**Hand-over note: lobby guide robot, after the visit**

The customer operates public halls, clinics and memorial buildings. They want an indoor robot that greets visitors, leads them to the right room and answers on a chest touchscreen. It has a two-eyed head that turns and nods toward whoever is speaking. No arms, no payload. They will own the fleet, and their own technicians will repair it on site with hand tools.

- Volume: 300 a year.
- Cost: about €6,000 to build, with tools written off over the first 900 robots.
- Room: turns on the spot within a 550 mm circle; no taller than 1.25 m in any head position; 40 kg at most.
- Floors: smooth and level, with 1:12 ramps and single floor strips up to 5 mm high. At least 1 m/s where the way is clear. Some lobbies have open stair heads, and it must stop before them.
- Duty: 8 hours on a charge, 24 V system, charged overnight. Parked on the level.
- Screen: 12 inch or more, the whole touch area between 0.6 and 1.0 m above the floor, so that wheelchair users reach it. Their spare screen units fit a VESA 75 pattern with M4 screws.
- Head: turns at least 40 degrees each way, looks 20 degrees up and 10 down.
- Visitors lean on things. It must stand 100 N pressed square on the screen with the wheels blocked, 100 N down on the head, and 200 N on the emergency stop button, without falling over or breaking.
- If power fails on the level, it must come to rest by itself, and staff must then be able to wheel it away.

It is wiped down daily, and drinks get spilt on it. Processes and suppliers are open.

The designer's answer:

**What the brief asks in numbers**

I plan for 32 kg, which is 314 N, with the centre of mass about 280 mm up and within a few millimetres of the middle. A 1:12 ramp asks 314 × sin 4.8° = 26 N. A press of 100 N on a screen that leans 24 degrees is 91 N backward and 41 N down, 768 mm above the floor. That press sizes the footprint and the mast.

**Standing and rolling inside a 550 mm circle**

1. *Two driven wheels on the centre line, four castors.* With the axle 100 mm further back, a 469 mm body would sweep 669 mm. On the centre line it turns in its own circle. Four omnidirectional wheels would also do that, but need two more motors and drivers.

2. *Hub motors, 140 mm.* The ramp asks 26 / 2 × 0.07 = 0.9 N m a wheel, against 3 rated and 8 peak. At 165 rpm they give 1.2 m/s. They need no gearbox or belt, and a technician changes one as a unit.

3. *Sprung wheels.* With the front castors on a 5 mm strip, a rigid axle would lift its wheels about 3 mm. Each wheel therefore drops up to 10 mm and rises 8. The spring, 3.8 N/mm pressed 12 mm, gives 45 N, and the motor's weight adds 23: 68 N a wheel. At friction 0.6 the pair grips with 82 N.

4. *Parallel arms, not one trailing arm.* A single arm pivoted 115 mm ahead and 109 mm up would change the wheel's load by 22 N under 23 N of braking. Two level arms, 85 mm long and 26 mm apart, pass the torque to the frame and leave the load alone. With a wheel jammed at 8 N m, a force of 114 N taken at the floor puts 114 × 96 / 26 = 420 N in the upper arm and 535 N in the lower. Milled aluminium arms on 10 mm steel pins carry that: at a cross-pin hole, even with all 535 N in one cheek of the fork, it is about 14 MPa, against a yield of 240.

5. *Weight left on the castors.* They keep 178 N. In forward braking the front pair stands 113 mm ahead, so the rear pair lifts at about 20 N m. Braking is limited to 1.6 N m a wheel: 46 N × 0.28 m = 13 N m.

6. *Anti-tip rollers.* The rear castors alone can't hold the press on the screen, and castors further back would swivel outside the bumper. Two fixed rollers hang 6 mm above the floor, 218 mm behind the axle. Upright, weight and downward push hold 83 N m about them, against 70; with the press at the glass's upper edge, 81 against 79.

**A mast that carries the visitor's hand**

7. *Two 20 × 40 aluminium profiles* between steel decks. A welded frame would need a jig, and every later bracket a new hole; the profile takes slot nuts anywhere. The press puts 91 × 0.62 / 2 = 28 N m in each foot, about 12 MPa. In the 4 mm deck below, 28 / 0.12 × 0.04 = 9 N m on a 40 mm width is 88 MPa, against 235.

8. *Stop button.* Two standoffs, 19 mm to each side, take the 200 N to a 4 mm steel deck. It overhangs the mast by 36 mm: 7.2 N m on a 40 mm width is 67 MPa, against a yield of 235.

9. *Screen.* A 13.6 inch display hangs on VESA 75 from a bent bracket. Its glass lies between 676 and 860 mm.

**A head that nods without opening a gap**

10. *Tilt axis in the neck's ball.* With the axis at the eyes, 75 mm higher, the collar's lower edge would hang 69 mm below it and swing 29 mm across the neck at 25 degrees. About the ball's own centre the gap stays at 3 mm or more.

11. *Tilt.* The head, about 0.9 kg, asks 0.9 × 9.81 × 0.075 × sin 25° = 0.3 N m. A bus servo gives 1.5 rated and 4.4 peak. Steel pins stop it 3 degrees past its range.

12. *Pan.* Turning the head, about 0.01 kg m², at 10 rad/s² asks 0.1 N m. The same type of servo drives through a 2:1 belt, limited to 3 N m, which is 157 N of belt pull. A steady bearing carries the far end of the servo's shaft. Two 6805 bearings, 62 mm apart, hold the spindle, and its 18 mm bore passes the head's two leads.

**Covers at 300 a year**

13. Moulds for shells 300 to 450 mm across would weigh on 900 robots, so tray, base shell, skirt, torso and waist band are vacuum formed from 3 mm sheet on low-cost tools. Smaller or flatter covers with bosses and lips are injection moulded.

**How each family is made**

- Base plate (6 mm), decks, brackets, outrigger: steel sheet, laser cut, bent where needed, coated. Waist deck, slot roof, hatch and head sheets: aluminium. This asks for constant thickness and bends with room for the tool.
- Arms, hangers, pivot blocks: milled from aluminium plate, bores from one side.
- Pins, deck posts: turned free-cutting steel. Spindle, pan housing and shell posts: turned aluminium. Anti-tip rollers and spring seats: turned acetal.
- Lidar hood, tub, speaker ducts: sintered PA12, no tools.
- Bought: motors, drivers, servos, castors, battery, lidar, computers, sensors, displays, bearings, belt.

**Leads**

Motor leads leave through the hollow axles and loop up through the lidar deck. Power and data for computers, screen and head climb between the profiles, gripped by a slit foam block. Grommets line the round cable holes in decks and brackets.

**Order of assembly and service**

1. Base plate: linkages, posts, motors, drop sensors, castors, battery, bottom tray, then outrigger.
2. Lidar deck with profiles and lidar; drivers and boards.
3. Base shell, slot roof, waist deck, front skirt, band.
4. Computers, speakers, screen bracket; pan unit; shoulder deck.
5. Torso front, screen, torso back, hatch.
6. Yoke, neck, face, head shell; rear skirt last.

Two screws free the rear skirt, for fuses, boards and drivers. The torso back opens the rear computer; the front one's screws face forward, so screen and torso front come off too. Battery and motors come out below; for the battery, outrigger and bottom tray come off first.

**Check against the brief**

- Turning circle 550 mm: met, 490. The screen's lower corners set it; they pass 10 mm outside the bumper, which can't protect them. On the wider base asked for below, the bumper sets it, at 469 + 60 = 529, and covers them.
- Height 1.25 m: met, 1.13 m with the head fully up.
- Mass 40 kg: 32 estimated, to be weighed.
- 1 m/s: met, 1.2.
- Ramp 1:12: met for torque and grip, 26 N of 82. Going forward, the rollers clear its foot by only 0.3 mm; backing on to it, they touch and roll for a moment.
- 5 mm strips: to be tested. The front castors ask about 70 N of the 82 N of grip; the rollers clear by 1 mm on the level.
- Stair heads: to be tested. Drop sensors see the floor about 105 mm ahead of their lenses, but the near edge of their cones is only 78 mm ahead of the castors; stopping from 0.4 m/s takes 56 mm, which leaves 22 for reaction. Faster travel needs a floor seen by the depth camera.
- 8 hours: to be tested. 600 Wh allows 75 W; computers, display, lidar and lights take about 43.
- 24 V, charged overnight: met; 25 Ah at 4 A takes 6 to 7 hours.
- Screen size, height and VESA 75: met, 13.6 inch, 676 to 860 mm.
- Head: met, 45 degrees each way, 25 up, 15 down.
- 100 N on the screen: missed. With the castors trailed back it leans 5 degrees before the rollers bear, and then 61 N m hold against 61 at mid-screen, and against 71 at the glass's upper edge. Base, bumper, castors, rollers and drop sensors must move out by 30 mm, which adds 314 × 0.03 = 9 N m and only about evens that out. Ballast low in the base must give the margin, 2.4 N m a kilogram; its mass has to be worked out within the 40 kg, and springs and grip again for the added weight.
- 100 N on the head: to be tested. At its edge that is about 15 N m, which drives the servo back until the stop pins hold.
- 200 N on the stop button: to be tested. The steel deck holds it; the 2.5 mm ABS between button and standoffs has to prove itself. Neither this nor the load on the head tips the robot: at most 12 N m against 22 about the side castors, trailed inward.
- Power failure: to be tested. Relays brake the motors through resistors; I estimate 0.7 m from full speed. A switch on the hatch eases the braking for pushing. There is no holding brake, so it would creep on a ramp. The brief asks it to rest on the level only; the manual tells staff to hold it by hand, against 26 N, and wheel it off the ramp. The customer has yet to say whether that is enough or a holding brake must be added.
- Repair on site: met with hand tools, but battery and motors need the robot on a stand. The base shell is a closed ring, and renewing it means stripping the mast.
- Wiping and spilt drinks: to be tested. The lidar's pocket drains through deck, plate and tray, but the microphone holes in the shoulder face up, and a drink would run through them on to the microphones. A waterproof acoustic membrane, 8 mm across, is therefore bonded under each 4 mm hole, of polyurethane film; how well the robot hears through it, also with a drop left in the hole, has to be tested. The customer's cleaning agents must be tried on the ABS, polycarbonate and acrylic, which some disinfectants craze.
- €6,000: not costed; bought units, labour and tools over 900 robots have to be added up before release. Formed covers, sheet metal, stock profile, hub motors and bus servos serve it.

One weakness lies outside the targets: a sideways push at the shoulders may tip it at about 50 N, an estimate still to be tested. A leaning visitor can do that, so anti-tip rollers must hang at both sides too; their reach has to be worked out, and their clearance at the head of a ramp, where the floor rises between the castors.

**Open points**

The model that follows doesn't have these changes yet.

- Its release waits for the wider base, the ballast and the side rollers.

design.py (build123d, millimetres) builds the pieces and their assembly, and ends with product, the parts list, where each made piece names the folder of its shop programs. Its other words: bodies: what moves as one, the first standing still; joins: how the copies of a body hold; joints: a tree, each at 0 in the pose drawn; holds_by: the pair that keeps a setting, or hand, or load; stops: copies that meet at the end of a range; loops: pins that close a linkage; couples: gears, screws, belts and cables; rolls: how it runs on the floor; springs: their two ends; cables: drawn only; order: each copy with the way it comes from, and how far; show: about six seconds of the product at work; along: threaded on before the wire is fixed; in_place: wound, tied or threaded where it sits; yearly: how many are made in a year; spec: the ratings, loads, sizes and flows of such a product; drives: what moves each axis. Part 1 of 5:

FILE: design.py
"""Lobby guide robot: differential-drive base with lidar, chest touchscreen, and a binocular head that pans and tilts."""

import functools
import math

from build123d import *


# ---------------------------------------------------------------- pose (the robot faces -y; its left is +x)
PAN, TILT = -12, -4
PAN_RANGE, TILT_UP, TILT_DOWN = 45, 25, 15

# ---------------------------------------------------------------- formed covers
WALL = 3
BASE_R, SEAM_Z, DRAFT = 224, 114, 2  # tray and base shell meet at their widest
TRAY_Z, TRAY_EDGE, SEAM_GAP = 49, 8, 0.8
BUMPER_R, BUMPER_Z0, BUMPER_Z1 = 234.5, 63, 95
EDGE_WALL, RIBBON_R, RIBBON_T, RIBBON_Z0, RIBBON_Z1, RIBBON_LEAD_Z = 1.5, 231, 1.6, 69, 87, 85  # the bumper is a hollow safety edge
SLOT_Z0, SLOT_Z1, ROOF_T = 180, 203, 2  # floor and roof of the lidar slot
SLOT_NOSE, SLOT_SWEEP, SLOT_LEAN = -177, 38, 10  # the slot's back wall is a vee
LIDAR_Y, WELL_W, WELL_Y0, WELL_Y1 = -174, 63, -206, -134
POCKET_WALL, POCKET_ROOM, HOOD_Z, DRAIN_Y = 2, 2, 234, -139  # the black pocket round the lidar
CREASE_Y, ROOF_SLOPE, ARCH_SIDE, ARCH_TOP = -150, 47, 18, 37  # the roof rises to the brow, with an arch over the lidar
SONAR_AZ, SONAR_Z, SONAR_PITCH, SONAR_HOLE = (-65, -21, 21, 65, -162, 162), 143, 22, 19
DOCK_AZ, DOCK_Z, DOCK_EYE_D = (171, 189), 160, 12  # the contacts, and the receiver for the dock's beacon between them
ISLAND = [(s * x, y, r) for s in (1, -1) for x, y, r in [(62, -101, 8), (72, -84, 8), (182, 0, 20), (180, 70, 20), (134, 148, 20), (45, 175, 20)][::s]]  # way through the base shell to the boards
SKIRT_ARC, SKIRT_ARC_Z, SKIRT_R, SKIRT_LEAN = 200, 195, 221, 26.5
SKIRT_SEAM, SKIRT_MOUTH, SKIRT_BACK_MOUTH, SKIRT_SCREW_Z, SKIRT_PLAY = 70, 124, 140, 215, 0.4  # the back slides off for the fuse, boards and drivers
BROW_Z, BROW_FLAT, BROW_END = 254, 14, 53  # the hem is highest within the first bearing, and level again from the second; it is trimmed, not rolled under
BAND_Z0, BAND_Z1, BAND_R0, BAND_R1, BAND_MOUTH, BAND_GAP = 362, 382, 161, 158, 122, 1.3
TORSO_R, TORSO_FLARE_Z, TORSO_Z1, TORSO_GAP = 147, 548, 844, 0.4
STRIP_W, STRIP_Z0, STRIP_Z1 = 12, 548, 808  # dark strip in each side
TAB_Z, TAB_H, TAB_T, TAB_PAD, TAB_FROM_SEAM, TAB_REACH = (508, 665, 760), 20, 3.5, 5, 11, 20  # pairs of tabs behind the torso's seams: heights and sizes, then angles
GRILLE_Y, GRILLE_HOLE, GRILLE_PITCH, CONE, GASKET = 26, 5, (6.5, 7.5), (62, 36), (3, 1)  # speaker grilles behind the strips; the gasket's thickness and squeeze
LAND_Y, LAND_Z0, LAND_Z1 = 128, 445, 735  # flat for the hatch
HATCH_W, HATCH_H, HATCH_Z, HATCH_T, WINDOW_W, WINDOW_H = 120, 240, 590, 2, 96, 200
FAN_Z, FAN_HOLES = 648, 50
SWITCH_XY, SOCKET_XY, RELEASE_XY = (-27, -53), (-27, -85), (21, -69)  # main switch, charging socket and brake release, from the middle of the hatch

# ---------------------------------------------------------------- screen, chin and shoulders
SKIN, MOULD_DRAFT, SLIGHT = 2.5, 1.5, 0.6  # wall, draft and least draft of the moulded pieces
ROOT_R = SKIN / 2  # where their walls meet in an inside corner
SCREEN_W, SCREEN_H, SCREEN_R, SCREEN_SPLIT, SCREEN_EDGE, SCREEN_T, SCREEN_BEVEL, SCREEN_LEAN = 346, 211, 9, 8, 10, 24, 26, 24
SCREEN = Location((0, -135, 768), (90 - SCREEN_LEAN, 0, 0))  # middle of the glass, z toward the visitor
GLASS_RIM, GLASS_T, VIEW_W, VIEW_H, PINHOLE_Y = 4, 1.5, 302, 170, 95
BEZEL_SEAM_X, BEZEL_SEAM = 153, (1, 0.4)  # a seam crosses the lower rim near each corner: width and depth
GLASS_ROOM, TAPE_T, PANEL_RIM, TAIL_NOTCH = 1, 0.4, 4, (40, 2)  # the notch is for the touch sensor's tail
PANEL_W, PANEL_H = VIEW_W + 2 * PANEL_RIM, VIEW_H + 2 * PANEL_RIM
BEZEL_BOSSES, BEZEL_SEAT = [(s * x, y) for s in (-1, 1) for x, y in ((120, -94), (160, 0), (120, 94))], -12
VESA_Y = 15
VESA = [(x, VESA_Y + y) for x in (-37.5, 37.5) for y in (-37.5, 37.5)]  # VESA 75, M4
CHIN = [(618, 63, -134, -149), (639, 80, -131, -153), (670, 110, -151, -169), (730, 112, -151, -169)]  # height, half width, y at the edge, y in the middle
CHIN_TOP = Plane((0, -167, 665), (1, 0, 0), (0, -0.6, 0.8))  # runs up behind the screen
CHIN_LAND = 0.8  # so much is taken off the top's edge at the torso, which leaves a land
DEPTH_EYE = Plane((0, -163.5, 659.5), (1, 0, 0), (0, -0.89, -0.46))  # the depth camera looks down at the floor ahead
DEPTH_LENSES, DEPTH_EARS, DEPTH_SEAT = [(-24, 10), (2, 5), (24, 10)], [(-38, 663), (38, 663)], -152
DEPTH_WINDOW = (92, 28, 7)  # in the torso behind the chin
CHIN_VENTS, CHIN_VENT_Z = [4.5 * k for k in range(-5, 6)], 650
DECK_Z, DECK_RIM, BOSS_Z, BOSS_R0, BOSS_R1, BOSS_MOUTH = 854, 855.5, 866, 62, 49, 30
STOP_XY, MIC_XY, MIC_R, MIC_DROP = (-101, -36), (95, 8), 31, 6
SHOULDER_PADS, PAD_D, PAD_H = [(-76, 56), (76, 56)], 14, 1  # a low round pad on each shoulder
MIC_SCREWS = [(MIC_XY[0], MIC_XY[1] + y) for y in (-18, 18)]
MEMBRANE_D, MEMBRANE_T = 8, 0.3  # keeps spilt drinks out of each microphone's hole

# ---------------------------------------------------------------- neck and head
TILT_Z = 964
NECK_FOOT_R, NECK_TOP_R, NECK_Z0, NECK_Z1, NECK_Z2, NECK_Z3 = 46.5, 65, 868, 901, 956, 972
MOUTH_X, MOUTH_Y, MOUTH_R, SHUT_OFF = 48, 42, 16, 4  # the mouth's sides lean by the angle at which the mould's halves shut on each other
TURN = Rot(0, 0, PAN)
HEAD = TURN * Location((0, 0, TILT_Z), (TILT, 0, 0))  # on the tilt axis
EYE_X, EYE_Z, HEAD_R, HEAD_Y0, HEAD_Y1, HEAD_EDGE = 65, 75, 60, -110.5, 122, 16
HEAD_TAPER, HEAD_BACK_LEAN = 0.6, 1  # draft of the one-piece shell
FLOOR_HALF, FLOOR_SEAM_Z, FLOOR_PLAY, FLOOR_LIP = 76, 34, 0.3, (5, 1.4)  # the head's only seam runs round its floor
LIP_Y = (HEAD_Y0 + 10, HEAD_Y1 - 30)  # where the floor's lips begin and end
BRIDGE_ANGLE, BRIDGE_R, SCOOP = 19, 35, 32  # the notch between the eyes, and how steeply it runs out
COLLAR_R, COLLAR_Z, EAR_SLOT = 71, 6, (66, 4, 1.6)
MASK_T, RING_R0, RING_R1, RING_T, IRIS_R, LENS_R, LENS_T, LENS_Z = 3.5, 51.5, 57, 4.4, 27.5, 30.5, 1.5, -0.5
FACE_LENSES, LAMP_Z, LAMP_D = [(21, 14), (4, 8)], -27, 16  # camera and light sensor: height above the eyes, diameter
FACE_BOSSES, CAMERA_BOSSES = [(x, 22) for x in (-100, -30, 30, 100)], [(-12, 28), (12, 28)]
HEAD_BOSSES, HEAD_SCREWS = [(x, y) for x in (-56, 56) for y in (-62, 62)], [(-75, 88), (75, 88)]  # in the floor and in the back
CARRIER_Z, CARRIER_Y, CARRIER_BACK = 70, -94, 104

# ---------------------------------------------------------------- running gear
WHEEL_R, WHEEL_W, WHEEL_X, AXLE_D, AXLE_FLAT = 70, 42, 155, 16, 6
CASTOR_R, CASTOR_TRAIL, CASTOR_GAP, CASTOR_TREAD = 30, 22, 13, 17
CASTORS = [(-80, -135, 145), (80, -135, 195), (-105, 128, 10), (105, 128, 170)]  # x, y and the way that each trails; the rear pair stands wide, against a push from the side
# Two anti-tip rollers hang clear of the floor, just within the bumper, and catch the robot when a hand pushes its screen.
ROLLER_Y, ROLLER_GAP, ROLLER_D, ROLLER_W, ROLLER_BORE, ROLLER_EDGE = 218, 6, 24, 7.5, 8.2, 0.5
OUTRIGGER_HALF, OUTRIGGER_T, OUTRIGGER_Y, OUTRIGGER_WEB, OUTRIGGER_KNEE, OUTRIGGER_EYE, OUTRIGGER_GRID = 25, 3, 156, 40, 15, 9, (20, 24)
OUTRIGGER_PLAY, OUTRIGGER_ROOM, OUTRIGGER_WAY_Y = 0.3, 3, 200  # its play on two dowels; its room in the tray's opening, and where that ends
CASTOR_WAY = (104, 10)  # a rear castor's opening in the tray, and how much longer that is inward
# Each wheel hangs on two parallel arms of its own, so that it follows the floor by itself, and the motor's torque goes to the frame and leaves the wheel's load alone.
ARM_X, ARM_W, ARM_H, ARM_L, ARM_FORK, PIVOT_Y, PIVOT_Z, DROOP, BUMP = 110, 40, 20, 85, 17, -115, (96, 122), 10, 8
HANGER_W, HANGER_HALF, HANGER_EAR, SADDLE_Z, PAD_Y, PAD_T, CAP_T, CAP_SCREWS, CAP_GAP = 24, 28, 11, 92, 46, 3, 6, 14, 0.4
BLOCK_Y0, BLOCK_SCREW_Y, BLOCK_DOWELS, DOWEL_D = -150, -133, (-144, -110), 4  # two dowels set each wheel's direction
DOWEL_SLOT = 6  # the rear one stands in a slot so long, which takes up the scatter of their distance
BUSH_BORE, BUSH_D, BUSH_L, BUSH_FLANGE, END_PLAY, SHAFT_D, CROSS_PIN_D = 10, 12, 7, (18, 1), 0.2, 12, 3
# The springs leave over half the weight on the castors, which hold the robot upright in braking; and they are stiff, so that they let go as soon as it nods.
SPRING_D, SPRING_WIRE, SPRING_COILS, SPRING_FREE, SEAT_T = 24, 2.2, 6, 59, 2  # 3.8 N/mm: 45 N as fitted, 8 N at full droop

# ---------------------------------------------------------------- frame
PLATE_Z, PLATE_T, PLATE_R = 75, 6, 214
LIDAR_DECK_Z, LIDAR_DECK_T = 143, 4
WAIST_Z, NECK_DECK_Z, DECK_T = 355, 790, 4
PLATE_TOP, LIDAR_DECK_TOP, WAIST_TOP, NECK_DECK_TOP = PLATE_Z + PLATE_T, LIDAR_DECK_Z + LIDAR_DECK_T, WAIST_Z + DECK_T, NECK_DECK_Z + DECK_T
PILLAR_X, CELL = 55, 20  # 20 x 40 profile, slot 6
SIDE_X, SLOTS = PILLAR_X + CELL / 2, (-CELL / 2, CELL / 2)  # the pillars' outer faces, and the slots in them
SHEET, ANGLE_T, ANGLE_RISE, ANGLE_REACH = 2, 3, 20, 19
STRAP_Z, STRAP_X, STRAP_ROWS, STRAP_HALF = (470, 710), 40, 9, 18
BRACKET_Z, COMPUTER_Z, COMPUTER_EARS, SPEAKER_Z, SPEAKER_EARS, SPEAKER_DEEP = 766, 585, 62, 600, 43, 50
DATUM_D, DATUM_L = 4, 24  # pins in the pillars, on which waist deck, straps and screen bracket rest
DATUM_Z = [z - DATUM_D / 2 for z in (WAIST_Z, *[z - STRAP_HALF for z in (*STRAP_Z, BRACKET_Z)])]
BATTERY, BATTERY_Z, BATTERY_LEAD, BATTERY_PAD_Y, PAD_SQUEEZE = (124, 200, 62), PLATE_Z - SHEET, (40, 120), 80, 1  # hangs in the base plate, and drops out below
POSTS = [(x, y) for x in (-80, 80) for y in (-60, 60)]
PILLAR_ENDS = [(x, y) for x in (-PILLAR_X, PILLAR_X) for y in SLOTS]
ANGLE_FEET = [(s * (SIDE_X + ANGLE_REACH), y) for s in (-1, 1) for y in SLOTS]
TRAY_FEET = [(0, -157), *[(s * x, y) for s in (-1, 1) for x, y in ((178, -90), (170, 110))]]
BATTERY_SCREWS = [(x, y) for x in (-11, 11) for y in (-117, 117)]
DROP_EYES, DROP_SCREWS = [(-155, -112, 0), (0, -178, 0), (155, -112, 0), (0, 190, 180)], 14  # x, y and bearing
DROP_LOOK, DROP_LENS = 65, (6, 11)  # each looks so far off plumb, at the floor 110 mm beyond itself; its lens is so far ahead and down
DROP_Z, DROP_SLOT, DROP_SLOT_AHEAD = TRAY_Z + DROP_LENS[1], (22, 40, 6), 7  # the lens is level with the tray's underside, in a slot that passes its whole cone
FLOOR_SCREWS = [(-101, -183), (101, -183)]  # the two heads in the floor of the lidar slot
SHELL_POSTS = [(s * x, y) for x, y in ((75, -101), (198, 35), (85, 181)) for s in (-1, 1)]
LIDAR_SCREWS = [(x, LIDAR_Y + y) for x in (-24, 24) for y in (-18, 18)]
HOOD_SCREWS = [(-18, -120), (18, -120)]
DRIVERS, DRIVER_SCREWS = [(-128, 88), (128, 88)], 44
MOTOR_WAYS, SENSOR_WAYS, BATTERY_WAY = [(-86, 33), (86, 33)], [DROP_EYES[0][:2], (48, -140), DROP_EYES[2][:2], (-76, -38)], (24, 176)  # cable ways, each wide enough for its plugs
NECK_WAYS, EYE_WAYS = [(58, 42), (-72, 36)], [(-EYE_X, 16), (EYE_X, 16)]
DUCT = {"lidar": (8, 8, 4), "chassis": (24, 8, 4), "rear": (37, 10, 4), "front": (16, -8, 4), "screen": (-19, 8, 3), "stop": (-37, 10, 4), "servos": (-28, 10, 4)}  # leads between the pillars: x, y, diameter
BAND_AZ, BAND_SCREW_R, FLANGE_AZ, FLANGE_SCREW_R, DECK_CHAMFER = (-55, 55, -105, 105, -155, 155), 132, (-80, 0, 80), 140, 1.5
SHOULDER_POSTS, SHOULDER_RISE = [(-120, -36), (-82, -36), (82, -36), (-92, 62), (92, 62)], 40  # two of them take the blow on the stop button
CLINCH_HOLE, INSERT_HOLE = 5.4, 5.6  # M4 self-clinching nut, M4 heat-set insert

# ---------------------------------------------------------------- pan and tilt units
BEARING_BORE, BEARING_D, BEARING_W, SPINDLE_BORE = 25, 37, 7, 18  # 6805
PRESS = SLIP = 0.02  # a pressed bore is this much under size, a sliding one this much over
SPINDLE_SEAT, SPINDLE_RELIEF, WAVE_H = 25.01, 24.6, 1  # the inner rings are tight and the outer ones slide; a wave washer takes up their play
HOUSING_Z0, HOUSING_Z1, HOUSING_D, HOUSING_PILOT, HOUSING_FLANGE, HOUSING_FLANGE_T, HOUSING_SCREW_R = 791, 860, 54, 44, 72, 5, 31.5
SPINDLE_Z0, SPINDLE_FLANGE_Z, SPINDLE_Z1, SPINDLE_SHOULDER, SPINDLE_FLAT = 765, 861.5, 872, 28.5, 11.8
CLIP_GROOVE, CLIP_SLOT, CLIP_T = 23.9, 1.3, 1.2  # DIN 471 25 x 1.2
STOP_PIN_D, STOP_PIN_R, STOP_SLOT, PAN_OVER, TILT_OVER = 4, 23, (4.6, 5), 5, 3  # the hard stops lie so many degrees past the ranges
BELT_PITCH, BELT_TEETH, BIG_TEETH, SMALL_TEETH, BELT_C, PULLEY_Z = 3, 75, 40, 20, 66.8, 786  # HTD 3M
SERVO_HOLES = [(x, y) for x in (-34.85, 14.65) for y in (-5, 5)]  # standard servo ears, with eyelets for M3
SERVO_PLATE_SCREWS, SERVO_PLATE_T = [(-52, BELT_C), (36, BELT_C)], 3
STEADY_POSTS, STEADY_DROP, STEADY_D, STEADY_SEAT = [(-22, -15), (22, 15)], 30, 13, 12.99  # a plate under the servo's pulley carries the end of its shaft in an F686 bearing
YOKE_X0, YOKE_X1, YOKE_W, YOKE_T, YOKE_GRID = -36, 24, 40, 3, (20, 34)
HORN_X, HORN_SCREW_R, BRACKET_T, BRACKET_HALF, TILT_PIN_D, TILT_STOP_RISE = 40, 7, 3, 15, 8, 25
NECK_SCREWS = [(-9, -33), (9, -33)]
CARRIER_SCREWS = [(x, y) for x in (-26, 26) for y in (-8, 8)]

# ---------------------------------------------------------------- boards: size, screw grid, and sockets (x, y, family, turn)
PCB_T, PCB_RISE, BOARD_CORNER = 1.6, 10, 3
POWER_XY, POWER_SIZE, POWER_HOLES, FUSE_XY, FUSE_PEG = (0, 96), (150, 132), (140, 122), (3.5, 46), 2.4
POWER_PORTS = {  # two sockets are alike only where their leads may change places without harm
    "stop": (-50, -59, "XH5", 0), "servos": (-32, -58, "VH4", 0), "link": (-10, -59, "XH8", 0), "screen": (8, -59, "XH2", 0), "front computer": (18, -59, "XH2", 0), "logic": (29, -59, "XH2", 0),
    "rear computer": (39, -59, "XH2", 0), "lidar": (49, -59, "XH2", 0), "fan": (59, -59, "XH2", 0), "brake": (68, 0, "XH6", 270),
    "right driver": (-56, 58, "XT30", 0), "left driver": (-42, 58, "XT30", 0), "battery": (12, 58, "XT60", 0), "switch": (28, 58, "VH2", 0), "socket": (42, 58, "VH3", 0), "dock": (57, 58, "VH3", 0)}
CHASSIS_XY, CHASSIS_SIZE, CHASSIS_HOLES = (0, -61), (124, 76), (114, 66)
CHASSIS_PORTS = {
    **{name: (14.5 * (k - 3), -30, "XH4" if "sonar" in name else "XH3", 0) for k, name in enumerate(["sonar 1", "sonar 2", "drop 1", "drop 2", "drop 3", "sonar 3", "sonar 4"])},
    "sonar 5": (-44, 30, "XH4", 0), "dock eye": (-30.5, 30, "XH3", 0), "link": (-12, 30, "XH8", 0), "logic": (5.5, 30, "XH2", 0), "light": (15.5, 30, "PH3", 0), "computer": (28, 30, "PH5", 0), "sonar 6": (43, 30, "XH4", 0),
    "right driver": (-56, 16, "PH4", 90), "drop 4": (-56, 2, "XH3", 90), "left driver": (56, 16, "PH4", 270), "bumper": (56, 0, "PH6", 270)}
BRAKE_Z, BRAKE_SIZE, BRAKE_HOLES, BRAKE_RISE = 305, (124, 84), (2 * PILLAR_X, 70), 5  # upright behind the pillars
BRAKE_PORTS = {"left motor": (-36, -35, "VH5", 0), "release": (0, -35, "VH6", 0), "right motor": (36, -35, "VH5", 0), "link": (0, 36, "XH6", 0)}
EYE_BOARD_XY, EYE_BOARD_SIZE, EYE_BOARD_HOLES = (0, 44), (84, 48), (74, 38)
EYE_BOARD_PORTS = {name: (15 * k - 22.5, -17, family, 0) for k, (name, family) in enumerate([("right eye", "PH4"), ("bus", "XH4"), ("lamp", "PH2"), ("left eye", "PH4")])}
PLUG_KINDS = {  # pins, pitch and hole; width, depth and height; rated current
    **{f"PH{n}": (n, 2, 0.75, 2 * n + 1.9, 4.5, 8, 2) for n in (2, 3, 4, 5, 6)},
    **{f"XH{n}": (n, 2.5, 1 if n == 2 else 0.95, 2.5 * n + 2.4, 5.8, 10, 3) for n in (2, 3, 4, 5, 6, 8)},
    **{f"VH{n}": (n, 3.96, 1.7, 3.96 * n, 8.5, 14, 10) for n in (2, 3, 4, 5, 6)},
    "XT30": (2, 5, 1.8, 10.2, 5.2, 18, 15), "XT60": (2, 7.2, 4.5, 15.6, 8.2, 26, 30)}

UP = (Align.CENTER, Align.CENTER, Align.MIN)


def sin(a):
    return math.sin(math.radians(a))


def cos(a):
    return math.cos(math.radians(a))


def tan(a):
    return math.tan(math.radians(a))


def around(r, bearing):
    """A point at that bearing from straight ahead (-y), positive toward +x."""
    return r * sin(bearing), -r * cos(bearing)


def base_r(z):
    return BASE_R - abs(z - SEAM_Z) * tan(DRAFT)


def outline(points):
    """A polygon to add to the open sketch; a third number rounds that corner."""
    with BuildSketch(mode=Mode.PRIVATE) as shape:
        with BuildLine():
            Polyline(*[p[:2] for p in points], close=True)
        make_face()
        for p in points:
            if len(p) > 2 and p[2] > 0:
                fillet(shape.vertices().sort_by_distance((p[0], p[1], 0))[0], p[2])
    return shape.sketch


def turned(points):
    """The solid that an outline (radius, height) sweeps about Z."""
    with BuildPart(mode=Mode.PRIVATE) as body:
        with BuildSketch(Plane.XZ):
            add(outline(points))
        revolve(axis=Axis.Z)
    return body.part


def prism(points, plane, length, both=False):
    with BuildPart(mode=Mode.PRIVATE) as body:
        with BuildSketch(plane):
            add(outline(points))
        extrude(amount=length, both=both)
    return body.part


def strip(line, t, r=None):
    """The section of a bent sheet, t thick, about its middle line; r is the inside radius."""
    r, pts, sides = r or t, [Vector(*p) for p in line], []
    ways = [(b - a).normalized() for a, b in zip(pts, pts[1:])]
    for s in (1, -1):
        side = []
        for p, a, b in zip(pts, [ways[0], *ways], [*ways, ways[-1]]):
            q, turn = p + Vector(-a.Y - b.Y, a.X + b.X) * (s * t / 2 / (1 + a.dot(b))), s * a.cross(b).Z
            side.append((q.X, q.Y, 0 if abs(turn) < 1e-6 else r if turn > 0 else r + t))
        sides += side[::s]
    return sides


def holes(points, d):
    """Round holes in the open sketch. Tapped ones are drawn at the thread's size."""
    add([Pos(*p) * Face(Wire.make_circle(d / 2)) for p in points], mode=Mode.SUBTRACT)


def rod(d, start, end, d_end=None):
    """A pin or, with d_end, a drafted boss, from one point to another."""
    way = Vector(end) - Vector(start)
    plane = Plane(start, z_dir=way)
    return Solid.make_cone(d / 2, d_end / 2, way.length, plane) if d_end else Solid.make_cylinder(d / 2, way.length, plane)


def block(x0, x1, y0, y1, z0, z1):
    return Solid.make_box(x1 - x0, y1 - y0, z1 - z0, Plane((x0, y0, z0)))


def ring_of(r, count, start=0):
    return [around(r, start + 360 * k / count) for k in range(count)]


def grid(centre, size):
    return [(centre[0] + s * size[0] / 2, centre[1] + t * size[1] / 2) for s in (-1, 1) for t in (-1, 1)]


def at_radius(edges, r, centre=(0, 0)):
    """The edges that run round an upright axis at about that radius."""
    return edges.filter_by(lambda e: all(abs(math.dist(tuple(e @ t)[:2], centre) - r) < 0.5 for t in (0, 0.3, 0.6, 1)))


def facing(point, way):
    return Location(Plane(point, z_dir=way))


def on_base(bearing, z):
    """On the base shell's wall: z out of it, y up it."""
    return Location(Plane((*around(base_r(z), bearing), z), (cos(bearing), sin(bearing), 0), (*around(cos(DRAFT), bearing), sin(DRAFT))))


def on_skirt(bearing, z):
    """The same, on the skirt."""
    rise = (z - SKIRT_ARC_Z) / SKIRT_ARC
    return Location(Plane((*around(skirt_r(z), bearing), z), (cos(bearing), sin(bearing), 0), (*around(math.sqrt(1 - rise**2), bearing), rise)))


# ================================================================ outer bodies: with a wall, the room inside, which runs past the open side
def tray_body(wall=0, past=0):
    top, low = SEAM_Z - SEAM_GAP + past, TRAY_Z + wall
    return turned([(0, low), (base_r(low) - wall, low, TRAY_EDGE - wall), (BASE_R + past * tan(DRAFT) - wall, top), (0, top)])


@functools.cache
def base_body(wall=0, past=0):
    low, floor, top = SEAM_Z - past, SLOT_Z0 - wall, SLOT_Z1 - wall
    back = wall / cos(SLOT_LEAN)
    step = [(-400, low - 1), (400, low - 1), (400, top), (back - wall * tan(SLOT_LEAN), top, 8 - wall), (back + (floor - SLOT_Z1) * tan(SLOT_LEAN), floor, 12 + wall), (-400, floor)]
    with BuildPart() as body:
        add(turned([(0, low), (BASE_R + past * tan(DRAFT) - wall, low), (base_r(top + 5) - wall, top + 5), (0, top + 5)]))
        for s in (-1, 1):
            add(prism(step, Plane((0, SLOT_NOSE, 0), (-s * sin(SLOT_SWEEP), cos(SLOT_SWEEP), 0), (cos(SLOT_SWEEP), s * sin(SLOT_SWEEP), 0)), 500, True), mode=Mode.INTERSECT)
        fillet([e for e in body.edges() if e.bounding_box().min.Z > floor - 1 and all(math.hypot(*tuple(e @ t)[:2]) > base_r(top) - wall - 0.5 for t in (0, 0.5, 1))], 5 - wall)
    return body.part


def skirt_r(z, wall=0):
    knee = SKIRT_ARC_Z + (SKIRT_ARC - wall) * sin(SKIRT_LEAN)
    return SKIRT_R - SKIRT_ARC + math.sqrt((SKIRT_ARC - wall) ** 2 - (min(z, knee) - SKIRT_ARC_Z) ** 2) - max(z - knee, 0) * tan(SKIRT_LEAN)


def skirt_body(wall=0, past=0):
    low, top, knee = SLOT_Z1 + 0.5 - past, BAND_Z0 - wall, SKIRT_ARC_Z + (SKIRT_ARC - wall) * sin(SKIRT_LEAN)
    with BuildPart() as body:
        with BuildSketch(Plane.XZ) as side:
            with BuildLine():
                ThreePointArc(*[(skirt_r(z, wall), z) for z in (low, (low + knee) / 2, knee)])
                Polyline((skirt_r(knee, wall), knee), (skirt_r(top, wall), top), (0, top), (0, low), (skirt_r(low, wall), low))
            make_face()
            fillet(side.vertices().group_by(Axis.Y)[-1].sort_by(Axis.X)[-1], 4 - wall)
        revolve(axis=Axis.Z)
    return body.part


def band_body(wall=0, past=0):
    lean, low = (BAND_R0 - BAND_R1) / (BAND_Z1 - BAND_Z0), BAND_Z0 + BAND_GAP - past
    return turned([(0, low), (BAND_R0 + past * lean - wall, low), (BAND_R1 + wall * lean - wall, BAND_Z1 - wall, 3.5 - wall), (0, BAND_Z1 - wall)])


def torso_r(z):
    rise, out = TORSO_FLARE_Z - BAND_Z1, BAND_R1 - TORSO_R
    arc = (rise**2 + out**2) / (2 * out)
    return TORSO_R + arc - math.sqrt(arc**2 - max(TORSO_FLARE_Z - z, 0) ** 2)


@functools.cache
def torso_body(wall=0, past=0):
    low, top = BAND_Z1 + SEAM_GAP - past, TORSO_Z1 + past
    with BuildPart() as body:
        with BuildSketch(Plane.XZ):
            with BuildLine():
                ThreePointArc(*[(torso_r(z) - wall, z) for z in (low, (low + TORSO_FLARE_Z) / 2, TORSO_FLARE_Z)])
                Polyline((TORSO_R - wall, TORSO_FLARE_Z), (TORSO_R - wall, top), (0, top), (0, low), (torso_r(low) - wall, low))
            make_face()
        revolve(axis=Axis.Z)
        split(bisect_by=Plane(SCREEN * Pos(0, 0, -SCREEN_T - wall)), keep=Keep.BOTTOM)  # flat behind the screen
        ramp = wall * tan(22.5)
        add(prism([(LAND_Y + 40 - wall, LAND_Z0 - 40 - ramp), (LAND_Y - wall, LAND_Z0 - ramp, 5 + wall), (LAND_Y - wall, LAND_Z1 + ramp, 5 + wall), (LAND_Y + 40 - wall, LAND_Z1 + 40 + ramp)], Plane.YZ, 200, True), mode=Mode.SUBTRACT)
        fillet([e for e in body.edges() if e.bounding_box().size.Z > 0.1 and abs(e.center().Y) > 60 and abs(math.hypot(*tuple(e @ 0.5)[:2]) + wall - torso_r((e @ 0.5).Z)) < 0.1], 8 - wall)  # round the flats
    return body.part


def brow_z(bearing):
    """Height of the skirt's hem."""
    part = min(max((abs(bearing) - BROW_FLAT) / (BROW_END - BROW_FLAT), 0), 1)
    return SLOT_Z1 + (BROW_Z - SLOT_Z1) * (1 + cos(180 * part)) / 2


def screen_back_body(wall=0, past=0):
    """Thin at its rim and thick in the middle."""
    slope = math.degrees(math.atan2(SCREEN_T - SCREEN_EDGE, SCREEN_BEVEL))
    knee = wall * tan(45 - slope / 2)
    with BuildPart() as body:
        for z, less in ((past - SCREEN_SPLIT, wall), (knee - SCREEN_EDGE, wall), (wall - SCREEN_T, SCREEN_BEVEL + wall * tan(slope / 2))):
            with BuildSketch(Plane.XY.offset(z)):
                RectangleRounded(SCREEN_W - 2 * less, SCREEN_H - 2 * less, SCREEN_R - wall)
        loft(ruled=True)
    return body.part


def bezel_body(wall=0, past=0):
    with BuildPart() as body:
        for z in (-SCREEN_SPLIT - past, -wall - GLASS_T * bool(wall)):
            less = wall + (z + SCREEN_SPLIT) * tan(MOULD_DRAFT)
            with BuildSketch(Plane.XY.offset(z)):
                RectangleRounded(SCREEN_W - 2 * less, SCREEN_H - 2 * less, SCREEN_R - less)
        loft()
        fillet(body.faces().sort_by(Axis.Z)[-1].edges(), 1 if wall else 1.5)
    return body.part


def chin_body(wall=0):
    with BuildPart() as body:
        for z, half, edge, middle in CHIN:
            side, front, back = half - 1.3 * wall, edge + 1.1 * wall, half - 1.3 * wall + 3
            with BuildSketch(Plane.XY.offset(z + wall * (z == CHIN[0][0]))):
                with BuildLine():
                    ThreePointArc((-side, front), (0, middle + 1.1 * wall), (side, front))
                    Polyline((side, front), (back, -80), (-back, -80), (-side, front))
                make_face()
        loft(ruled=True)
        split(bisect_by=CHIN_TOP.offset(-wall), keep=Keep.BOTTOM)
        if wall == SKIN:
            corners = body.edges() - body.faces().sort_by(Axis.Y)[-1].edges()
            fillet(corners.filter_by_position(Axis.Z, CHIN[1][0] + 1, CHIN[-1][0]), ROOT_R)
    return body.part


def shoulder_body(wall=0, past=0):
    """Dished, with a low rim and a cone under the neck."""
    low, cone, dish = TORSO_Z1 + SEAM_GAP - past, wall * tan(21), wall * tan(6)
    side = [(0, low), (TORSO_R + past * tan(MOULD_DRAFT) - wall, low), (TORSO_R - (DECK_RIM - low - past) * tan(MOULD_DRAFT) - wall, DECK_RIM - wall, 4 - wall), (TORSO_R - 6 + dish, DECK_RIM - wall),
            (TORSO_R - 13 + dish, DECK_Z - wall), (BOSS_R0 - cone, DECK_Z - wall, 3 + wall), (BOSS_R1 - cone, BOSS_Z - wall, wall), (0, BOSS_Z - wall)]
    with BuildPart() as body:
        add(turned(side))
        split(bisect_by=Plane(SCREEN * Pos(0, 0, -SCREEN_T - wall)), keep=Keep.BOTTOM)
        if wall == SKIN:
            fillet(body.faces().sort_by(Axis.Y)[0].edges().sort_by(Axis.Z)[1:], ROOT_R)
    return body.part


def notch(wall=0, reach=80):
    """The vee between the eyes, above the eyes' line."""
    tip = (HEAD_R - wall - EYE_X * sin(BRIDGE_ANGLE)) / cos(BRIDGE_ANGLE)
    return [(-reach, tip + reach * tan(BRIDGE_ANGLE)), (0, tip, BRIDGE_R + wall), (reach, tip + reach * tan(BRIDGE_ANGLE))]


def goggles(wall=0):
    """The face's figure of eight."""
    r = HEAD_R - wall
    x, z, tip = EYE_X - r * sin(BRIDGE_ANGLE), r * cos(BRIDGE_ANGLE), notch(wall)[1][1]
    with BuildSketch(mode=Mode.PRIVATE) as face:
        with BuildLine():
            for s in (-1, 1):
                FilletPolyline((-x, s * z), (0, s * tip), (x, s * z), radius=BRIDGE_R + wall)
                ThreePointArc((s * x, z), (s * (EYE_X + r), 0), (s * x, -z))
        make_face()
    return face.sketch


def face_plane(y):
    """Across the head at y, centred between the eyes, its normal forward."""
    return Plane((0, y, EYE_Z), (1, 0, 0), (0, -1, 0))


def head_r(y):
    return HEAD_R - (y - HEAD_Y0) * tan(HEAD_TAPER)


@functools.cache
def head_body(wall=0, past=0):
    """A flattened tube with a closed back, scooped above and below the bridge between the eyes."""
    with BuildPart() as body:
        with BuildSketch(Plane((0, HEAD_Y0 - past, EYE_Z), (1, 0, 0), (0, 1, 0))):
            SlotCenterToCenter(2 * EYE_X, 2 * (head_r(HEAD_Y0 - past) - wall))
        extrude(amount=HEAD_Y1 + 10 - HEAD_Y0 + past, taper=HEAD_TAPER)
        split(bisect_by=Plane((0, HEAD_Y1 - wall, EYE_Z), z_dir=(0, cos(HEAD_BACK_LEAN), sin(HEAD_BACK_LEAN))), keep=Keep.BOTTOM)
        fillet(body.faces().sort_by(Axis.Y)[-1].edges(), HEAD_EDGE - wall)
        add([scoop(side, wall) for side in (-1, 1)], mode=Mode.SUBTRACT)
    return body.part


def scoop(side, wall=0):
    with BuildPart(mode=Mode.PRIVATE) as cut:
        with BuildSketch(face_plane(HEAD_Y0 - 5)):
            add(outline([(p[0], side * (p[1] - 5 * tan(SCOOP)), *p[2:]) for p in notch(wall / cos(SCOOP))] + [(0, side * 120)]))
        extrude(amount=70, dir=(0, cos(SCOOP), side * sin(SCOOP)))
    return cut.part


def head_floor(play=0):
    """The part of the head that belongs to its floor. Shell and floor have their draft opposite ways."""
    half, low, high, lean = FLOOR_HALF - play, -20, EYE_Z - 25, -SLIGHT if play else SLIGHT
    with BuildPart(mode=Mode.PRIVATE) as room:
        add(prism([(s * (half + (FLOOR_SEAM_Z - z) * tan(lean)), z) for s, z in ((-1, low), (1, low), (1, high), (-1, high))], Plane.XZ, 200, True))
        add(block(-100, 100, 0, 201, FLOOR_SEAM_Z - play, high + 1), mode=Mode.SUBTRACT)
    return room.part


def neck_body(wall=0):
    ball = math.hypot(NECK_TOP_R, NECK_Z3 - TILT_Z) - wall
    foot, top = NECK_FOOT_R - wall, NECK_TOP_R - wall
    start = (top, TILT_Z + math.sqrt(ball**2 - top**2))
    with BuildPart() as body:
        with BuildSketch(Plane.XZ):
            with BuildLine():
                Polyline((0, TILT_Z + ball), (0, NECK_Z0 - wall), (foot, NECK_Z0 - wall), (foot, NECK_Z1), (top, NECK_Z2), start)
                ThreePointArc(start, (ball * cos(45), TILT_Z + ball * sin(45)), (0, TILT_Z + ball))  # ball inside the head's collar
            make_face()
        revolve(axis=Axis.Z)
    return body.part


def neck_mouth():
    """The opening in the neck's ball, in which the head bracket swings."""
    half = [(-MOUTH_X - MOUTH_Y * tan(SHUT_OFF), 0, 0), (-MOUTH_X, -MOUTH_Y, MOUTH_R), (MOUTH_X, -MOUTH_Y, MOUTH_R)]
    return prism([(s * x, s * y, r) for s in (1, -1) for x, y, r in half], Plane.XY.offset(TILT_Z + 15), 120)


# ================================================================ vacuum-formed covers
def mirrored(points, s):
    return [(s * x, *rest) for x, *rest in points[::s]]


def tray_openings():
    """For castors, wheels, the outrigger and the drop sensors' beams."""
    (across, inward), half = CASTOR_WAY, OUTRIGGER_HALF + OUTRIGGER_ROOM
    front, back = OUTRIGGER_Y - OUTRIGGER_WEB / 2 - OUTRIGGER_ROOM, OUTRIGGER_WAY_Y
    with BuildSketch() as cut:
        with Locations([c[:2] for c in CASTORS[:2]]):
            Circle(58)  # the tray drops over them
        with Locations([(x - math.copysign(inward / 2, x), y) for x, y, _ in CASTORS[2:]]):
            SlotCenterToCenter(inward, across)  # and over these when they are turned inward
        add(outline([(-half, front, 6), (half, front, 6), (half, back, 6), (-half, back, 6)]))
        for s in (-1, 1):
            add(outline(mirrored([(92, -34, 6), (129, -34, 6), (129, -75, 6), (181, -75, 6), (181, 75, 6), (129, 75, 6), (129, 34, 6), (92, 34, 6)], s)))
        with Locations([(x, y - DROP_SLOT_AHEAD * cos(bearing)) for x, y, bearing in DROP_EYES]):
            RectangleRounded(*DROP_SLOT)
    return cut.sketch


RIBBON_HOLE, DRAIN_HOLE = 14, 12  # the first lets the bumper's plug through


def make_bottom_tray():
    with BuildPart() as tray:
        add(tray_body())
        add(tray_body(WALL, 1), mode=Mode.SUBTRACT)
        with BuildSketch(Plane.XY.offset(TRAY_Z - 1)):
            add(tray_openings())
            with Locations(TRAY_FEET):
                Circle(2.5)
            with Locations((0, DRAIN_Y)):
                Circle(DRAIN_HOLE / 2)
        extrude(amount=WALL + 4, mode=Mode.SUBTRACT)
        add(rod(RIBBON_HOLE, (BASE_R + 2, 0, RIBBON_LEAD_Z), (BASE_R - 10, 0, RIBBON_LEAD_Z)), mode=Mode.SUBTRACT)
    return tray.part


def well(more=0):
    half, front, back, r = WELL_W / 2 + more, WELL_Y0 - more, WELL_Y1 + more, 5.5 + more
    return [(-half, front, r), (half, front, r), (half, back, r), (-half, back, r)]


def base_wall_holes():
    """Place and size of each hole for a sonar, a dock contact or the dock's receiver."""
    return [(on_base(a, SONAR_Z) * Pos(0, s * SONAR_PITCH / 2), SONAR_HOLE) for a in SONAR_AZ for s in (-1, 1)] + [(on_base(a, DOCK_Z), 6.6) for a in DOCK_AZ] + [(on_base(180, DOCK_Z), DOCK_EYE_D)]


def make_base_shell():
    with BuildPart() as shell:
        add(base_body())
        add(base_body(WALL, 1), mode=Mode.SUBTRACT)
        with BuildSketch(Plane.XY.offset(SLOT_Z0 - WALL - 1)):
            add(outline(ISLAND))
            add(outline(well()))
            with Locations(FLOOR_SCREWS + SHELL_POSTS):
                Circle(2.5)
            with Locations(HOOD_SCREWS):
                Circle(4)
        extrude(amount=40, mode=Mode.SUBTRACT)
        add([place * rod(d, (0, 0, 2), (0, 0, -6)) for place, d in base_wall_holes()], mode=Mode.SUBTRACT)
    return shell.part


BAND_SCREWS, FLANGE_SCREWS = [around(BAND_SCREW_R, a) for a in BAND_AZ], [around(FLANGE_SCREW_R, a) for a in FLANGE_AZ]
SKIRT_AZ = [math.degrees(math.atan2(x, -y)) for x, y in SHELL_POSTS[4:]]


def skirt_part(side, mouth):
    """The wall ahead of (-1) or behind (1) the seam."""
    with BuildPart(mode=Mode.PRIVATE) as skirt:
        add(skirt_body())
        add(skirt_body(WALL, 1), mode=Mode.SUBTRACT)
        add(rod(2 * mouth, (0, 0, BAND_Z0 - 10), (0, 0, BAND_Z0 + 1)), mode=Mode.SUBTRACT)
        split(bisect_by=Plane((0, SKIRT_SEAM + side * SEAM_GAP / 2, 0), z_dir=(0, side, 0)))
    return skirt.part


def make_skirt_front():
    """Located by four standoffs of the waist, and screwed to its deck under the band."""
    bearings = range(-BROW_END - 1, BROW_END + 2, 3)
    with BuildPart() as brow:
        edges = [Edge.make_spline([(*around(r, a), brow_z(a)) for a in bearings]) for r in (SKIRT_R - 25, SKIRT_R + 5)]
        extrude(Face.make_surface_from_curves(*edges), amount=70, dir=(0, 0, -1))
    with BuildPart() as skirt:
        add(skirt_part(-1, SKIRT_MOUTH))
        add([brow.part, *[rod(d, (*p, BAND_Z0 - WALL), (*p, BAND_Z0)) for points, d in ((BAND_SCREWS[:4], 9), (FLANGE_SCREWS, 5)) for p in points]], mode=Mode.SUBTRACT)
    return skirt.part


def make_skirt_back():
    """Its flange slides in under the band, and two screws hold its hem."""
    with BuildPart() as skirt:
        add(skirt_part(1, SKIRT_BACK_MOUTH))
        add([on_skirt(a, SKIRT_SCREW_Z) * rod(5, (0, 0, 2), (0, 0, -6)) for a in SKIRT_AZ], mode=Mode.SUBTRACT)
    return skirt.part


def make_waist_band():
    with BuildPart() as band:
        add(band_body())
        add(band_body(WALL, 1), mode=Mode.SUBTRACT)
        with BuildSketch(Plane.XY.offset(BAND_Z0)):
            Circle(BAND_MOUTH)
            with Locations(BAND_SCREWS):
                Circle(2.5)
        extrude(amount=30, mode=Mode.SUBTRACT)
    return band.part


def torso_half(side):
    """The front (-1) or back (1) half of the torso's wall. The seam lies behind the side strips."""
    with BuildPart(mode=Mode.PRIVATE) as half:
        add(torso_body())
        add(torso_body(WALL, 1), mode=Mode.SUBTRACT)
        split(bisect_by=Plane((0, side * TORSO_GAP, 0), z_dir=(0, side, 0)))
    return half.part


def torso_front_holes():
    """For the screen's screws and lead."""
    flat = SCREEN * Pos(0, 0, -SCREEN_T)
    return [(flat * Pos(*p), 5) for p in VESA] + [(flat * Pos(0, VESA_Y), 28)]

def strip_outline(play=0):
    """In the side of the torso: y, z. The strip is bonded along its front edge, and has play at its ends."""
    return [(-TORSO_GAP, STRIP_Z0 + play), (-TORSO_GAP, STRIP_Z1 - play), (-STRIP_W, STRIP_Z1 - play, 4), (-STRIP_W, STRIP_Z0 + play, 4)]


def make_torso_front():
    with BuildPart() as shell:
        add(torso_half(-1))
        add([place * rod(d, (0, 0, 2), (0, 0, -6)) for place, d in torso_front_holes()], mode=Mode.SUBTRACT)
        with BuildSketch(Plane.XZ.offset(TORSO_R)), Locations((0, DEPTH_EARS[0][1])):
            RectangleRounded(*DEPTH_WINDOW)
        extrude(amount=-20, mode=Mode.SUBTRACT)
        add(prism([(y + (y == -TORSO_GAP), *rest) for y, *rest in strip_outline()], Plane.YZ, 200, True), mode=Mode.SUBTRACT)
    return shell.part


SHELL_SCREWS, HATCH_SCREWS = ([(x, z + s * way * STRAP_ROWS) for x in (-STRAP_X, STRAP_X) for z, s in zip(STRAP_Z, (-1, 1))] for way in (1, -1))


def grille():
    """The outer end of each hole before a speaker, and the way into it."""
    spots = [(GRILLE_Y + k * GRILLE_PITCH[0], SPEAKER_Z + (n - (7 - abs(k)) / 2) * GRILLE_PITCH[1]) for k in range(-2, 3) for n in range(8 - abs(k))]
    return [(Vector(x, y, z), Vector(-x, -y).normalized()) for y, z in spots for x in (s * math.sqrt(TORSO_R**2 - y**2) for s in (-1, 1))]


def make_torso_back():
    with BuildPart() as shell:
        add(torso_half(1))
        with BuildSketch(Plane.XZ.offset(-LAND_Y - 1)):
            with Locations((0, HATCH_Z)):
                RectangleRounded(WINDOW_W, WINDOW_H, 10)
            with Locations(SHELL_SCREWS + HATCH_SCREWS):
                Circle(2.5)
        extrude(amount=WALL + 2, mode=Mode.SUBTRACT)
        add([rod(GRILLE_HOLE, p - inward, p + inward * (WALL + 1)) for p, inward in grille()], mode=Mode.SUBTRACT)
    return shell.part


def make_side_strip():
    with BuildPart() as side:
        with BuildSketch():
            add(outline(strip_outline(0.3)))
        extrude(amount=WALL)
    return side.part


# ================================================================ moulded and sintered fittings inside the covers
def make_shell_lug():
    """Screwed to the waist. Two are bonded inside the torso's front, and four stand behind the foot of its back.."""
    foot, pad = BAND_Z1, [(torso_r(z) - WALL - 0.05, z) for z in (BAND_Z1 + 0.5, BAND_Z1 + 24)]
    side = [(BAND_SCREW_R - 8, foot), (pad[0][0] + 0.05, foot), pad[1], (pad[1][0] - 2, pad[1][1]), (pad[1][0] - 2.5, foot + 4, 3), (BAND_SCREW_R - 8, foot + 4)]
    with BuildPart() as lug:
        add(turned(side))
        add(prism([(-14, foot), (14, foot), (13.5, foot + 30), (-13.5, foot + 30)], Plane.XZ, 200), mode=Mode.INTERSECT)
        split(bisect_by=Plane((0, 7 - BAND_SCREW_R, foot), z_dir=(0, -cos(SLIGHT), -sin(SLIGHT))))
        add(rod(4.5, (0, -BAND_SCREW_R, foot), (0, -BAND_SCREW_R, foot + 4)), mode=Mode.SUBTRACT)
    return lug.part


def make_seam_tab():
    """Bonded inside one half of the torso."""
    wall, draft = TORSO_R - WALL, TAB_H / 2 * tan(SLIGHT)
    with BuildPart() as tab:
        for z, less in ((-TAB_H / 2, draft), (0, 0), (TAB_H / 2, draft)):
            pad, tongue, back, end = wall - 0.02 - less, wall - 0.5 - less, wall - TAB_T + less, math.degrees(less / wall)
            heel = -math.degrees(math.asin(pad / back * sin(TAB_PAD - end)))
            with BuildSketch(Plane.XY.offset(z)):
                with BuildLine():
                    ThreePointArc(*[around(pad, a) for a in (end - TAB_PAD, 0, TAB_PAD - end)])
                    Line(around(pad, TAB_PAD - end), around(tongue, TAB_PAD - end))
                    ThreePointArc(*[around(tongue, a) for a in (TAB_PAD - end, TAB_FROM_SEAM, TAB_REACH - 3)])
                    Polyline(around(tongue, TAB_REACH - 3), around(tongue - 1.5, TAB_REACH - end), around(back, TAB_REACH - end))
                    ThreePointArc(*[around(back, a) for a in (TAB_REACH - end, 0, heel)])
                    Line(around(back, heel), around(pad, end - TAB_PAD))
                make_face()
        loft(ruled=True)
    return tab.part


GASKET_R = TORSO_R - WALL - GASKET[0] + GASKET[1]


def speaker_way(r0, r1):
    """The wall of the way from the left speaker's cone to its grille, between two radii of the torso."""
    with BuildPart(mode=Mode.PRIVATE) as way:
        for more, mode in ((8, Mode.ADD), (0, Mode.SUBTRACT)):
            for x, y in ((SIDE_X + SPEAKER_DEEP, SLOTS[1]), (SIDE_X + SPEAKER_DEEP + 15, GRILLE_Y), (TORSO_R, GRILLE_Y)):
                with BuildSketch(Plane.YZ.offset(x)), Locations((y, 0)):
                    SlotOverall(CONE[0] + more, CONE[1] + more, rotation=90)
            loft(ruled=True, mode=mode)
        add(tube(2 * r1, 2 * r0, -50, 50), mode=Mode.INTERSECT)
    return way.part


def make_speaker_duct():
    """Bonded to the speaker."""
    return speaker_way(SIDE_X, GASKET_R)


def make_lidar_tub():
    """The lower half of the lidar's pocket, sealed to the deck. It stands behind the edge of the shell's opening, so that what runs over that edge goes to the drain."""
    with BuildPart() as tub:
        with BuildSketch(Plane.XY.offset(LIDAR_DECK_TOP)):
            add(outline(well(POCKET_ROOM + POCKET_WALL)))
            add(outline(well(POCKET_ROOM)), mode=Mode.SUBTRACT)
        extrude(amount=SLOT_Z1 - LIDAR_DECK_TOP)
        add(base_body(WALL + 0.3, 1), mode=Mode.INTERSECT)
        add([rod(10, (x, WELL_Y1, LIDAR_DECK_TOP + z), (x, WELL_Y1 + 10, LIDAR_DECK_TOP + z)) for x, _, z in LIDAR_PORTS.values()], mode=Mode.SUBTRACT)
    return tub.part


def make_lidar_hood():
    """The upper half of the pocket: cheeks, back and top, behind the arch."""
    t, low, half, back = POCKET_WALL, SLOT_Z1 + ROOF_T, WELL_W / 2 + 0.5, WELL_Y1 + 0.5
    with BuildPart() as hood:
        add([block(-half - t, half + t, WELL_Y0, back + t, low, HOOD_Z + t), block(-half - t, half + t, back, HOOD_SCREWS[0][1] + 6, low, low + t)])
        add(block(-half, half, WELL_Y0, back, low, HOOD_Z), mode=Mode.SUBTRACT)
        split(bisect_by=SLOPE.offset(ROOF_T + 0.4))
        add([rod(3.4, (*p, low), (*p, low + t)) for p in HOOD_SCREWS], mode=Mode.SUBTRACT)
    return hood.part


# ================================================================ moulded covers
def chin_land():
    """What comes off the chin's top, where it would meet the torso in a feather edge."""
    with BuildPart(mode=Mode.PRIVATE) as land:
        torso = rod(2 * TORSO_R, (0, 0, 600), (0, 0, 1000)).split(CHIN_TOP.offset(-CHIN_LAND))
        extrude(torso.faces().filter_by(CHIN_TOP)[0], amount=5, dir=(0, cos(MOULD_DRAFT), sin(MOULD_DRAFT)), both=True)
    return land.part


def chin_moulding():
    with BuildPart(mode=Mode.PRIVATE) as chin:
        add(chin_body())
        add(chin_body(SKIN), mode=Mode.SUBTRACT)
        add(chin_land(), mode=Mode.SUBTRACT)
        add([rod(5, (x, DEPTH_SEAT, z), (x, DEPTH_SEAT - 15, z), 5.8) & chin_body(SKIN / 2) for x, z in DEPTH_EARS])
        add([rod(1.7, (x, DEPTH_SEAT, z), (x, DEPTH_SEAT - 6, z)) for x, z in DEPTH_EARS], mode=Mode.SUBTRACT)
        add(rod(2 * TORSO_R, (0, 0, 600), (0, 0, 760)), mode=Mode.SUBTRACT)
        add([rod(2, (x, -TORSO_R, CHIN_VENT_Z), (x, -165, CHIN_VENT_Z)) for x in CHIN_VENTS], mode=Mode.SUBTRACT)
    return chin.part


def make_chin():
    with BuildPart() as chin:
        add(chin_moulding())
        add([DEPTH_EYE.location * rod(d, (x, 0, 2), (x, 0, -5)) for x, d in DEPTH_LENSES], mode=Mode.SUBTRACT)
    return chin.part


def screen_window():
    """The panel, bonded to its glass, goes in through this from the front.."""
    x, y, (wide, deep) = PANEL_W / 2 + GLASS_ROOM, PANEL_H / 2 + GLASS_ROOM, TAIL_NOTCH
    half = [(wide / 2, -y - deep, 0.8), (wide / 2, -y, 0.8), (x, -y, 1), (x, y, 1)]
    return outline(half + mirrored(half, -1))


def bezel_seam(x):
    wide, deep = BEZEL_SEAM
    side = [(x + s * (wide / 2 + z * tan(MOULD_DRAFT)), z) for s, z in ((-1, 1), (1, 1), (1, -SCREEN_SPLIT), (-1, -SCREEN_SPLIT))]
    with BuildPart(mode=Mode.PRIVATE) as seam:
        add(prism(side, Plane.XZ.offset(SCREEN_H / 2), GLASS_RIM + 1, True))
        add(Pos(0, deep, -deep) * bezel_body(), mode=Mode.SUBTRACT)
    return seam.part


def make_screen_bezel():
    ledge = -GLASS_T - SKIN
    with BuildPart() as bezel:
        add(bezel_body())
        add([bezel_body(SKIN, 1), bezel_seam(-BEZEL_SEAM_X), bezel_seam(BEZEL_SEAM_X)], mode=Mode.SUBTRACT)
        add([rod(6, (*p, BEZEL_SEAT), (*p, ledge + 0.5), 6.4) for p in BEZEL_BOSSES])
        add([rod(2.3, (*p, BEZEL_SEAT), (*p, ledge + 0.3)) for p in BEZEL_BOSSES], mode=Mode.SUBTRACT)
        with BuildSketch():
            RectangleRounded(SCREEN_W - 2 * GLASS_RIM, SCREEN_H - 2 * GLASS_RIM, SCREEN_R - GLASS_RIM)
        extrude(amount=-GLASS_T, mode=Mode.SUBTRACT)
        with BuildSketch():
            add(screen_window())
            with Locations((0, PINHOLE_Y)):
                Circle(2.5)
        extrude(amount=ledge - 1, mode=Mode.SUBTRACT)
    return bezel.part


def make_screen_back():
    floor = SKIN - SCREEN_T
    with BuildPart() as back:
        add(screen_back_body())
        add(screen_back_body(SKIN, 1), mode=Mode.SUBTRACT)
        add([rod(9.6, (*p, BEZEL_SEAT), (*p, floor), 10) & screen_back_body(SKIN / 2) for p in BEZEL_BOSSES])
        add([rod(10, (*p, floor + 5), (*p, floor - 0.5), 10.3) for p in VESA])
        add([rod(6.2, (*p, BEZEL_SEAT - SKIN), (*p, -SCREEN_T), 6.6) for p in BEZEL_BOSSES], mode=Mode.SUBTRACT)
        with BuildSketch(Plane.XY.offset(-SCREEN_T)):
            with Locations(BEZEL_BOSSES):
                Circle(1.6)
            with Locations(VESA):
                Circle(INSERT_HOLE / 2)
            with Locations((0, VESA_Y)):
                Circle(10)
        extrude(amount=SCREEN_T, mode=Mode.SUBTRACT)
    return back.part


SHOULDER_FOOT = NECK_DECK_TOP + SHOULDER_RISE


def make_shoulder_deck():
    under = DECK_Z - SKIN
    with BuildPart() as deck:
        add(shoulder_body())
        add(shoulder_body(SKIN, 1), mode=Mode.SUBTRACT)
        add([rod(9.8, (*p, SHOULDER_FOOT), (*p, BOSS_Z), 10.6) & shoulder_body(SKIN / 2, 20) for p in SHOULDER_POSTS])
        add([rod(INSERT_HOLE, (*p, SHOULDER_FOOT), (*p, SHOULDER_FOOT + 7)) + rod(5.2, (*p, SHOULDER_FOOT + 7), (*p, under), 4.9) for p in SHOULDER_POSTS], mode=Mode.SUBTRACT)
        add([rod(PAD_D, (*p, DECK_Z), (*p, DECK_Z + PAD_H), PAD_D - 1.5) for p in SHOULDER_PADS])
        add([rod(PAD_D - 3, (*p, under), (*p, under + PAD_H), PAD_D - 4.5) for p in SHOULDER_PADS], mode=Mode.SUBTRACT)
        add([rod(5, (*p, under - MIC_DROP), (*p, under + 0.5), 5.3) for p in MIC_SCREWS])
        add([rod(1.7, (*p, under - MIC_DROP), (*p, under + 0.5)) for p in MIC_SCREWS], mode=Mode.SUBTRACT)
        fin, inner = TORSO_Z1 - 4, TORSO_R - WALL - 0.3
        for a in (-105, -75, 75, 105, 140, 180, 220):  # fins that locate the torso's halves
            with BuildSketch(Plane.XY.offset(fin).rotated((0, 0, a))):
                with Locations((0, 3.5 - inner)):
                    Rectangle(1.2, 6)
            with BuildSketch(Plane.XY.offset(under + 1.5).rotated((0, 0, a))):
                with Locations((0, 4.5 - inner)):
                    Rectangle(1.7, 9)
            loft()
        with BuildSketch(Plane.XY.offset(under - 1)):
            Circle(BOSS_MOUTH)
            with Locations(STOP_XY):
                Circle(8.1)  # 16 mm push-button hole
            with Locations([(MIC_XY[0] + x, MIC_XY[1] + y) for x, y in ring_of(MIC_R, 6)]):
                Circle(2)
        extrude(amount=20, mode=Mode.SUBTRACT)
    return deck.part


SHELF_Z = SPINDLE_Z1 + YOKE_T


def neck_moulding():
    with BuildPart(mode=Mode.PRIVATE) as half:
        add(neck_body())
        add(neck_body(SKIN), mode=Mode.SUBTRACT)
        add(neck_mouth(), mode=Mode.SUBTRACT)
        split(bisect_by=Plane.XZ.offset(0.05))
        split(bisect_by=Plane((0, 0, NECK_Z0), z_dir=(0, sin(SLIGHT), cos(SLIGHT))))
        shelf = prism([(-17, -27, 3), (17, -27, 3), (18, -NECK_FOOT_R), (-18, -NECK_FOOT_R)], Plane.XY.offset(SHELF_Z - 1), SKIN + 2)
        thick = [(y, z + s * (at - y) * tan(SLIGHT)) for z, s, at in ((SHELF_Z, -1, -39), (SHELF_Z + SKIN, 1, -36)) for y in (-50, -20)[::s]]
        add(shelf & prism(thick, Plane.YZ, 20, True) & neck_body(SKIN / 2))
        fillet(at_radius(half.edges(), NECK_FOOT_R - SKIN).filter_by_position(Axis.Z, SHELF_Z - 1, SHELF_Z + SKIN + 1), ROOT_R)
    return half.part


def make_neck_half():
    """Front and back are the same moulding."""
    with BuildPart() as half:
        add(neck_moulding())
        add([rod(3.4, (*p, SHELF_Z), (*p, SHELF_Z + SKIN)) for p in NECK_SCREWS], mode=Mode.SUBTRACT)
    return half.part


def head_moulding():
    """One shell without a seam. It slides on from behind, under the floor's lips and over the mask's, and two screws hold it to the carrier."""
    with BuildPart(mode=Mode.PRIVATE) as top:
        add(head_body())
        add([head_body(SKIN, 1), head_floor()], mode=Mode.SUBTRACT)
        add([rod(12.6, (x, CARRIER_BACK, z), (x, HEAD_Y1, z), 13.2) & head_body(SKIN / 2) for x, z in HEAD_SCREWS])
        add([rod(8.4, (x, CARRIER_BACK + SKIN, z), (x, HEAD_Y1 + 1, z), 9) + rod(4.5, (x, CARRIER_BACK, z), (x, HEAD_Y1, z)) for x, z in HEAD_SCREWS], mode=Mode.SUBTRACT)
    return top.part


def make_head_top():
    with BuildPart() as top:
        add(head_moulding())
        with BuildSketch(Plane.YZ), Locations((0, EYE_Z)):
            RectangleRounded(*EAR_SLOT)  # a slit in each side
        extrude(amount=200, both=True, mode=Mode.SUBTRACT)
    return top.part


def floor_lips():
    """Along both edges of the floor, inside the shell.."""
    (wide, thick), under, root = FLOOR_LIP, SKIN + FLOOR_PLAY, FLOOR_HALF - 2.5
    with BuildPart(mode=Mode.PRIVATE) as lips:
        add([block(*sorted((s * root, s * (FLOOR_HALF + wide))), *LIP_Y, 0, EYE_Z) for s in (-1, 1)])
        add(head_body(under) + (head_body(SKIN / 2) & head_floor(FLOOR_PLAY)), mode=Mode.INTERSECT)
        add(head_body(under + thick), mode=Mode.SUBTRACT)
    return lips.part
